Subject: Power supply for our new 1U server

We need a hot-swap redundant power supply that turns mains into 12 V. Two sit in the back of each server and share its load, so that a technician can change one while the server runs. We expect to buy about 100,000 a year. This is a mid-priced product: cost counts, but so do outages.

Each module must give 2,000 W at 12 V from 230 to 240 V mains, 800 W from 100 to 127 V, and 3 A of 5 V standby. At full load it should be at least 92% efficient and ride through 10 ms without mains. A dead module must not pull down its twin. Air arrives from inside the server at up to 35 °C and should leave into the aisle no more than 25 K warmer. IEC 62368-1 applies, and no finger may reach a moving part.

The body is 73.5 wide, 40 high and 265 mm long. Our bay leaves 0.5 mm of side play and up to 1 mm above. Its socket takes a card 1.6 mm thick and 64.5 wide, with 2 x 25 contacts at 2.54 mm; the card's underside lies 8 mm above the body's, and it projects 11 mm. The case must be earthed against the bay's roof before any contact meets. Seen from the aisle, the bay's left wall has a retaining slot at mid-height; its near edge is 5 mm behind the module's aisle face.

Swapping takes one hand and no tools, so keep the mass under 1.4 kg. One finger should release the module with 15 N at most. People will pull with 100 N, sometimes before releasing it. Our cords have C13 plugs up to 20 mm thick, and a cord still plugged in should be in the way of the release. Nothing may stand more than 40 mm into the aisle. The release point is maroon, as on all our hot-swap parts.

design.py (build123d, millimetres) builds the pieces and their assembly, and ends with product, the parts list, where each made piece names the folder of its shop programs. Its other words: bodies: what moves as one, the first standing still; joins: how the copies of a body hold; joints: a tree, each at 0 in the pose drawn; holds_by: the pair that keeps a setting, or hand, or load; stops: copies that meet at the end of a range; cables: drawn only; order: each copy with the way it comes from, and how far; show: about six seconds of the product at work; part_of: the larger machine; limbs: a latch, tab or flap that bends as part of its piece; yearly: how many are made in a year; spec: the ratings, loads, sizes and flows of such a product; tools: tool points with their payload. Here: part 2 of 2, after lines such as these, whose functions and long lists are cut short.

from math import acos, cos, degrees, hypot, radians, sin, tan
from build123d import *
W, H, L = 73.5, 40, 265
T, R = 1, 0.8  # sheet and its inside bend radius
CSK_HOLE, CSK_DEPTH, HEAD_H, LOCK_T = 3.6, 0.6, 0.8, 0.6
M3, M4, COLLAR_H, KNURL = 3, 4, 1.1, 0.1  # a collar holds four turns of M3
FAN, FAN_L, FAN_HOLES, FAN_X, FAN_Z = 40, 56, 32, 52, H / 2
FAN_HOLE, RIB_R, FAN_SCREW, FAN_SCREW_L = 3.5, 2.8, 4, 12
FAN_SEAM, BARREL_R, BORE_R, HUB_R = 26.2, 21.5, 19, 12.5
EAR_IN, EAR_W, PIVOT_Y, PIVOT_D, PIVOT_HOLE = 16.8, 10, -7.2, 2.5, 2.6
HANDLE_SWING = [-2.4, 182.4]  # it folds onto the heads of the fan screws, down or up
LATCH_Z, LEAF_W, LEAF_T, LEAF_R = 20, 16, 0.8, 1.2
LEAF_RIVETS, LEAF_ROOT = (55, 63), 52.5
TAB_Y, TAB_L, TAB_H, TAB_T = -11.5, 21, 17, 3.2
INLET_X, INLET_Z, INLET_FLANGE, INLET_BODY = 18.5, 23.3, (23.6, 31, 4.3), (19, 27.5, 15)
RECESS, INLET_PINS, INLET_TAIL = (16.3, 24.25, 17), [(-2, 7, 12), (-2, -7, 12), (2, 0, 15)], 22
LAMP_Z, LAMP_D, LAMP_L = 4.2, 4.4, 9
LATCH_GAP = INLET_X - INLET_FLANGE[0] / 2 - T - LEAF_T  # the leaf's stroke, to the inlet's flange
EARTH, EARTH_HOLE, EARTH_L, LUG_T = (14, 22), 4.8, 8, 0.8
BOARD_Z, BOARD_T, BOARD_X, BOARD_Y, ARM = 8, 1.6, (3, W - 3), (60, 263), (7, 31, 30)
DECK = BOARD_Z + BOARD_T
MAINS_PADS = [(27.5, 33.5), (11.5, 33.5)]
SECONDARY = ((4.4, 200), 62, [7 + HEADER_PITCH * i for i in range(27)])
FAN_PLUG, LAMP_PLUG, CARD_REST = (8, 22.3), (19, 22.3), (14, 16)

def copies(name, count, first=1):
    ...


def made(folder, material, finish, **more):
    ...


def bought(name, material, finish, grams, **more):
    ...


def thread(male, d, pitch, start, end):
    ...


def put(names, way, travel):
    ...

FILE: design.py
def wire(d, colour, *way):
    return {"d": d, "finish": f"{colour} plastic", "through": [["case", list(point), heading] for point, heading in way]}


def inlet_tab(n):
    return (INLET_X + INLET_PINS[n][0], INLET_TAIL - 1, INLET_Z + INLET_PINS[n][1]), BEHIND

def card_plug(u, v):
    return (SECONDARY[0][0] + BOARD_T + 1, SECONDARY[0][1] + u, DECK + v), LEFT


SHEET, GUARD_STEEL, ZINC = "galvanised steel DX51D", "cold-heading steel C10C", "zinc steel"
FAN_NAME = "counter-rotating fan 40 x 56 12 V 20 W 32 CFM 1100 Pa"
INLET_NAME = "IEC 60320 C14 inlet 250 V 10 A"
ABOVE, BELOW, LEFT, RIGHT, AHEAD, BEHIND = [0, 0, 1], [0, 0, -1], [-1, 0, 0], [1, 0, 0], [0, -1, 0], [0, 1, 0]
LATCH_ANGLE = degrees(LATCH_GAP / (LEAF_ROOT + INLET_FLANGE[2]))
SOLDERED = ["Primary header-1", "Secondary header-1", *copies("Sink pin", 4), "Bridge-1", *copies("MOSFET", 3), "Boost diode-1", *copies("Filter choke", 2),
            "Boost choke-1", "Bulk capacitor-1", "Standby transformer-1", "Main transformer-1"]

product = {
    "name": "2000 W hot-swap server power supply",
    "yearly": 100000,
    "part_of": "1U server",
    "pieces": {
        "Base": made("base", SHEET, ZINC),
        "Ear stiffener": made("ear_stiffener", GUARD_STEEL, ZINC),
        "Cover": made("cover", SHEET, ZINC),
        "Grille": made("grille", SHEET, ZINC),
        "Grounding spring": made("grounding_spring", "stainless spring steel 301", "stainless steel", flexible=True),
        "Latch leaf": made("latch_leaf", "stainless steel 420", "stainless steel", flexible=True),
        "Release tab": made("release_tab", "PC-ABS V0", "#74304f plastic"),
        "Handle": made("handle", "zinc", "satin chrome"),
        "Guard strut": made("guard_strut", GUARD_STEEL, "chrome"),
        "Outer ring": made("outer_ring", GUARD_STEEL, "chrome"),
        "Inner ring": made("inner_ring", GUARD_STEEL, "chrome"),
        "Lower liner": made("lower_liner", "PET", "#e8e4d0 plastic", flexible=True),  # flame-retardant insulating film
        "Upper liner": made("upper_liner", "PET", "#e8e4d0 plastic", flexible=True),  # the same film
        "Air guide": made("air_guide", "polyimide", "#c8862a plastic", flexible=True),  # film that bears the bridge sink's heat
        "Choke shield": made("choke_shield", "PET", "#e8e4d0 plastic", flexible=True),  # the liners' film
        "Main board": made("main_board", "FR4", "green plastic"),
        "Primary card": made("primary_card", "FR4", "green plastic"),
        "Secondary card": made("secondary_card", "FR4", "green plastic"),
        "Bridge sink": made("bridge_sink", "aluminium 6063-T6", "aluminium"),
        "Switch sink": made("switch_sink", "aluminium 6063-T6", "aluminium"),
        "Rectifier sink": made("rectifier_sink", "copper", "tin"),
        "Bus bar": made("bus_bar", "copper", "tin"),
        "Thermal pad": made("thermal_pad", "silicone", "grey rubber"),  # ceramic-filled, on glass cloth
        "Fan frame": bought(FAN_NAME, "PBT-GF30 V0", "black plastic", 60),
        "Exhaust impeller": bought(FAN_NAME, "PBT-GF30 V0", "black plastic", 14),
        "Intake impeller": bought(FAN_NAME, "PBT-GF30 V0", "black plastic", 16),
        "Impeller bush": bought(FAN_NAME, "brass", "brass", 0.3),
        "Inlet": bought(INLET_NAME, "PA6-GF30 V0", "black plastic", 8),
        "Line pin": bought(INLET_NAME, "brass", "nickel", 1),
        "Earth pin": bought(INLET_NAME, "brass", "nickel", 1),
        "Status LED": bought("two-colour panel LED 4.3 mm 2 V 10 mA, with leads", "PC V0", "#2c3a2c plastic", 1),
        "Earth stud": bought("undercut countersunk screw M4 x 8, small head, cross recess", "steel", ZINC, 1, threads=thread(True, M4, 0.7, -HEAD_H, -EARTH_L)),
        "Earth lug": bought("crimp ring terminal M4 1.5 mm2", "copper", "tin", 1),
        "Toothed washer": bought("toothed lock washer DIN 6798 M4", "steel", ZINC, 0.3),
        "Earth nut": {"bought": "ISO4032 M4"},
        "Standoff": bought("flare-mounted standoff M3 x 7, knurled shoulder", "steel", ZINC, 1.2, set=True, threads=thread(False, M3, 0.5, -BOARD_Z, -T)),
        "Board rest": bought("self-adhesive bumper 6 x 7", "rubber EPDM", "black rubber", 0.3),
        "Card rest": bought("self-adhesive bumper 6 x 3.2", "rubber EPDM", "black rubber", 0.1),
        "Air dam": bought("self-adhesive foam strip 4 x 9 x 69, flame-retardant", "foam", "black rubber", 0.3),
        "Spacer": bought("solder-on spacer 3.3 x 6 x 7", "steel", "tin", 1.1),
        "Corner screw": bought("undercut countersunk screw M3 x 12, small head, cross recess, locking patch", "steel", "nickel", 0.7, threads=thread(True, M3, 0.5, -HEAD_H, -12)),
        "Case screw": bought("undercut countersunk screw M3 x 4, small head, cross recess, locking patch", "steel", "nickel", 0.3, threads=thread(True, M3, 0.5, -HEAD_H, -4)),
        "Fan screw": bought("thread-forming screw for plastics 4 x 12, small head, cross recess", "steel", "nickel", 1.2, threads=thread(True, FAN_SCREW, -1.5, 0, -FAN_SCREW_L)),
        "Board screw": bought("pan-head screw M3 x 6 with captive spring washer", "steel", ZINC, 0.7, threads=thread(True, M3, 0.5, 0, LOCK_T - 6)),
        "Device screw": bought("pan-head screw M3 x 10 with captive spring washer", "steel", ZINC, 0.9, threads=thread(True, M3, 0.5, 0, LOCK_T - 10)),
        "Case rivet": bought("countersunk tubular rivet 3.5 x 4", "steel", ZINC, 0.1, set=True),
        "Latch rivet": bought("countersunk tubular rivet 3.5 x 3.5", "steel", ZINC, 0.1, set=True),
        "Spring rivet": bought("countersunk tubular rivet 3.5 x 3", "steel", ZINC, 0.1, set=True),
        "Pivot rivet": bought("semi-tubular rivet 2.5 x 4", "steel", "nickel", 0.2, set=True),  # rolled over inside the handle, which turns on it
        "Wave washer": bought("wave spring washer 2.6 x 5, free height 0.6", "spring steel", "nickel", 0.03, flexible=True),
        "Sink pin": bought("knurled solder pin 2 x 8", "brass", "tin", 0.2),
        "Primary header": bought("right-angle pin header 2 mm, 16 pins", "PA6-GF30 V0", "black plastic", 1),
        "Secondary header": bought("right-angle pin header 2 mm, 27 pins", "PA6-GF30 V0", "black plastic", 2),
        "Bridge": bought("bridge rectifier GBJ 800 V 25 A, 16 W loss", "epoxy", "black plastic", 7),  # mounted with thermal grease
        "MOSFET": bought("MOSFET TO-247 600 V 40 mOhm, 8 W loss", "epoxy", "black plastic", 6),
        "Boost diode": bought("dual SiC diode TO-247-3, common cathode, 650 V 20 A, 8 W loss", "epoxy", "black plastic", 6),
        "Filter choke": bought("common-mode choke 2 x 4.5 mH 12 A", "ferrite", "copper", 28),
        "Boost choke": bought("PFC choke 300 uH 15 A, flat wire in an EQ core, taped", "ferrite", "#b5a63a plastic", 65),
        "Choke core": bought("flat sleeve core 30 x 8 x 7, permeability 60, coated", "ferrite", "#3a3a3e plastic", 8),
        "Bulk capacitor": bought("electrolytic capacitor 820 uF 450 V 30 x 65", "aluminium", "#1c1c22 plastic", 70),
        "Standby transformer": bought("flyback transformer EF20, 415 V to 13 V and 15 V", "ferrite", "#b5a63a plastic", 16),
        "Main transformer": bought("LLC transformer 17:1:1, 40 uH, with built-in resonant choke 3.3 uH, 160 kHz", "ferrite", "#8a6a2a plastic", 140),
    },
    "bodies": {"case": [], "handle": ["Handle-1"], "exhaust rotor": ["Exhaust impeller-1", "Impeller bush-1"], "intake rotor": ["Intake impeller-1"]},
    "joins": [
        *[[c, "Base-1", "stake"] for c in copies("Standoff", 3)],
        ["Ear stiffener-1", "Base-1", "weld"],
        *[[s, r, "weld"] for s in copies("Guard strut", 2) for r in ("Outer ring-1", "Inner ring-1")],  # resistance welds at the crossings
        *[[r, "Latch leaf-1", "stake"] for r in copies("Latch rivet", 2)], ["Case rivet-1", "Grille-1", "stake"],
        *[[r, "Grounding spring-1", "stake"] for r in copies("Spring rivet", 2)],
        ["Release tab-1", "Latch leaf-1", "snap"],
        *[[c, "Base-1", "glue"] for c in ("Status LED-1", "Lower liner-1", "Board rest-1")], ["Upper liner-1", "Cover-1", "glue"],
        ["Air dam-1", "Lower liner-1", "glue"], ["Card rest-1", "Secondary card-1", "glue"], ["Choke shield-1", "Boost choke-1", "glue"],
        *[["Air guide-1", sink, "glue"] for sink in ("Switch sink-1", "Bridge sink-1")],
        # beads of silicone against shock
        *[[c, "Main board-1", "glue"] for c in ("Boost choke-1", "Bulk capacitor-1", "Main transformer-1", "Primary card-1", "Secondary card-1")],
        ["Choke core-1", "Bus bar-1", "glue"],
        *[[p, s, "press"] for p, s in zip(copies("Sink pin", 4), ["Bridge sink-1"] * 2 + ["Switch sink-1"] * 2)],
        ["Primary header-1", "Primary card-1", "solder"], ["Secondary header-1", "Secondary card-1", "solder"],
        *[[c, "Main board-1", "solder"] for c in (*SOLDERED, "Bus bar-1", "Rectifier sink-1", "Spacer-1")], ["Bus bar-1", "Main transformer-1", "solder"],
    ],
    "joints": [
        {"name": "handle", "type": "hinge", "on": "case", "moves": "handle", "at": [FAN_X, PIVOT_Y, FAN_Z], "axis": LEFT, "range": HANDLE_SWING,
         "holds_by": ["Wave washer-1", "Handle-1"]},  # the washers at both ears press on it
        {"name": "exhaust", "type": "hinge", "on": "case", "moves": "exhaust rotor", "at": [FAN_X, FAN_SEAM, FAN_Z], "axis": AHEAD},
        {"name": "intake", "type": "hinge", "on": "case", "moves": "intake rotor", "at": [FAN_X, FAN_SEAM, FAN_Z], "axis": BEHIND},
    ],
    "limbs": [{"name": "latch", "of": "Latch leaf-1", "box": [[-5, TAB_Y - TAB_L, 0], [15, LEAF_ROOT, H]], "at": [T + LEAF_T / 2, LEAF_ROOT, LATCH_Z],
               "axis": ABOVE, "range": [0, LATCH_ANGLE], "with": ["Release tab-1"]}],
    "stops": [{"joint": "latch", "at": LATCH_ANGLE, "between": ["latch", "Inlet-1"]},
              *[{"joint": "handle", "at": a, "between": ["Handle-1", f"Fan screw-{n}"]} for a, n in zip(HANDLE_SWING, (3, 1))]],  # on both heads
    "cables": [
        # the mains leads are soldered into the loose board, and their sleeved receptacles pushed onto the inlet's tabs
        wire(2.8, "brown", inlet_tab(0), ((*MAINS_PADS[0], DECK + 8), BELOW), ((*MAINS_PADS[0], DECK), BELOW)),
        wire(2.8, "blue", inlet_tab(1), ((18, 30, 24), ABOVE), ((*MAINS_PADS[1], DECK + 14), BELOW), ((*MAINS_PADS[1], DECK), BELOW)),
        wire(2.8, "green-yellow", inlet_tab(2), ((28, 26, 12), BELOW), ((EARTH[0] + 12, EARTH[1], T + LUG_T + 1.8), LEFT)),
        wire(2.4, "black", ((FAN_X - FAN / 2, FAN_SEAM, 35), LEFT), ((16, 45, 36), BEHIND), ((4.5, 95, 33), BEHIND), ((4.5, 170, 33), BEHIND),
             ((16, 200, 33), BEHIND), card_plug(*FAN_PLUG)),
        wire(1.6, "red", ((INLET_X, LAMP_L, LAMP_Z), BEHIND), ((8.5, 19, 14), ABOVE), ((7, 35, 32), BEHIND), ((2.6, 95, 30), BEHIND), ((2.6, 170, 30), BEHIND),
             ((19, 208, 30), BEHIND), card_plug(*LAMP_PLUG)),
    ],

    "order": [
        {"put": ["Base-1"]},
        put("Ear stiffener-1", BEHIND, 10),
        put(copies("Standoff", 3), ABOVE, 10), put("Earth stud-1", BELOW, 10),
        put("Case screw-6", BELOW, 6),
        {"group": "guard", "steps": [{"put": ["Outer ring-1"]}, put(copies("Guard strut", 2), AHEAD, 10), put("Inner ring-1", BEHIND, 10)]},
        put(["Fan frame-1", "Exhaust impeller-1", "Impeller bush-1", "Intake impeller-1"], ABOVE, 45),
        put("@guard", AHEAD, 15),
        put(copies("Fan screw", 4), AHEAD, 15),
        # the handle is riveted while the rivets' axis is still free on both sides, before latch, board and inlet
        put("Handle-1", AHEAD, 10), put(copies("Wave washer", 2), ABOVE, 10), put("Pivot rivet-1", LEFT, 5), put("Pivot rivet-2", RIGHT, 5),
        {"put": ["Latch leaf-1"], "path": [[3.6, 0, 0], [0, -72, 0]]},
        put(copies("Latch rivet", 2), LEFT, 5),
        *[put(c, ABOVE, 45) for c in ("Toothed washer-1", "Earth lug-1", "Toothed washer-2", "Earth nut-1")],
        put("Status LED-1", BEHIND, 5),
        put("Lower liner-1", ABOVE, 45), put(["Board rest-1", "Air dam-1"], ABOVE, 45),
        {"group": "bridge", "steps": [{"put": ["Bridge sink-1"]}, put(copies("Sink pin", 2), BELOW, 8), put("Bridge-1", LEFT, 10), put("Device screw-1", LEFT, 14)]},
        {"group": "switches", "steps": [{"put": ["Switch sink-1"]}, put(copies("Sink pin", 2, 3), BELOW, 8), put("Thermal pad-1", LEFT, 5),
                                        put([*copies("MOSFET", 3), "Boost diode-1"], LEFT, 10), put(copies("Device screw", 4, 2), LEFT, 14)]},
        *[{"group": side, "steps": [{"put": [f"{side} card-1"]}, put(f"{side} header-1", RIGHT, 8)]} for side in ("Primary", "Secondary")],
        {"group": "bar", "steps": [{"put": ["Bus bar-1"]}, put("Choke core-1", AHEAD, 13)]},
        {"group": "board", "steps": [{"put": ["Main board-1"]}, put("Spacer-1", BELOW, 5), put("Rectifier sink-1", ABOVE, 35),
                                     *[put(f"@{g}", ABOVE, 35) for g in ("bridge", "switches", "Primary", "Secondary")],
                                     put(SOLDERED[-6:], ABOVE, 35), put("@bar", ABOVE, 35), put(["Air guide-1", "Choke shield-1"], ABOVE, 35),
                                     put("Card rest-1", LEFT, 5)]},
        {"put": ["@board"], "path": [[0, 0, 3.5], [0, 29, 0], [7, 0, 0], [0, 0, 45]]},
        put(copies("Board screw", 3), ABOVE, 35),
        put(["Inlet-1", *copies("Line pin", 2), "Earth pin-1"], ABOVE, 35),
        {"group": "lid", "steps": [{"put": ["Cover-1"]}, put("Grounding spring-1", BELOW, 45), put(copies("Spring rivet", 2), ABOVE, 5),
                                   put("Grille-1", BEHIND, 12), put("Case rivet-1", RIGHT, 5), put("Upper liner-1", BELOW, 45)]},
        put("@lid", ABOVE, 45),
        put(copies("Case screw", 3), ABOVE, 6), put("Case screw-4", RIGHT, 6), put("Case screw-5", LEFT, 6), put("Corner screw-1", BELOW, 14),
        put("Release tab-1", AHEAD, 13),
    ],
    "show": [{"light": True, "seconds": 0.5}, {"move": {"exhaust": 1440, "intake": 1440}, "seconds": 2.5, "steady": True}, {"light": False, "seconds": 0.3},
             {"move": {"handle": 90}, "seconds": 1}, {"move": {"latch": LATCH_ANGLE}, "seconds": 0.6}, {"move": {"latch": 0}, "seconds": 0.4},
             {"move": {"handle": 0}, "seconds": 0.8}],
    "spec": {
        "volts": 230, "watts": 2000, "grams": 1180,
        "loads": [{"on": "Handle-1", "newtons": 100, "way": AHEAD, "at": [FAN_X, PIVOT_Y, FAN_Z]}],
        "mates": [["Cover-1", "CRPS"], ["Inlet-1", "C14"], ["Fan frame-1", "fan 40"]],
        "swap": {"pull": AHEAD, "grip": "Handle-1", "release": "latch", "tools": False},
        "air": {"in": BEHIND, "watts": 125, "rise": 18},
        "amps": {"Bus bar-1": 166.7},
    },
}
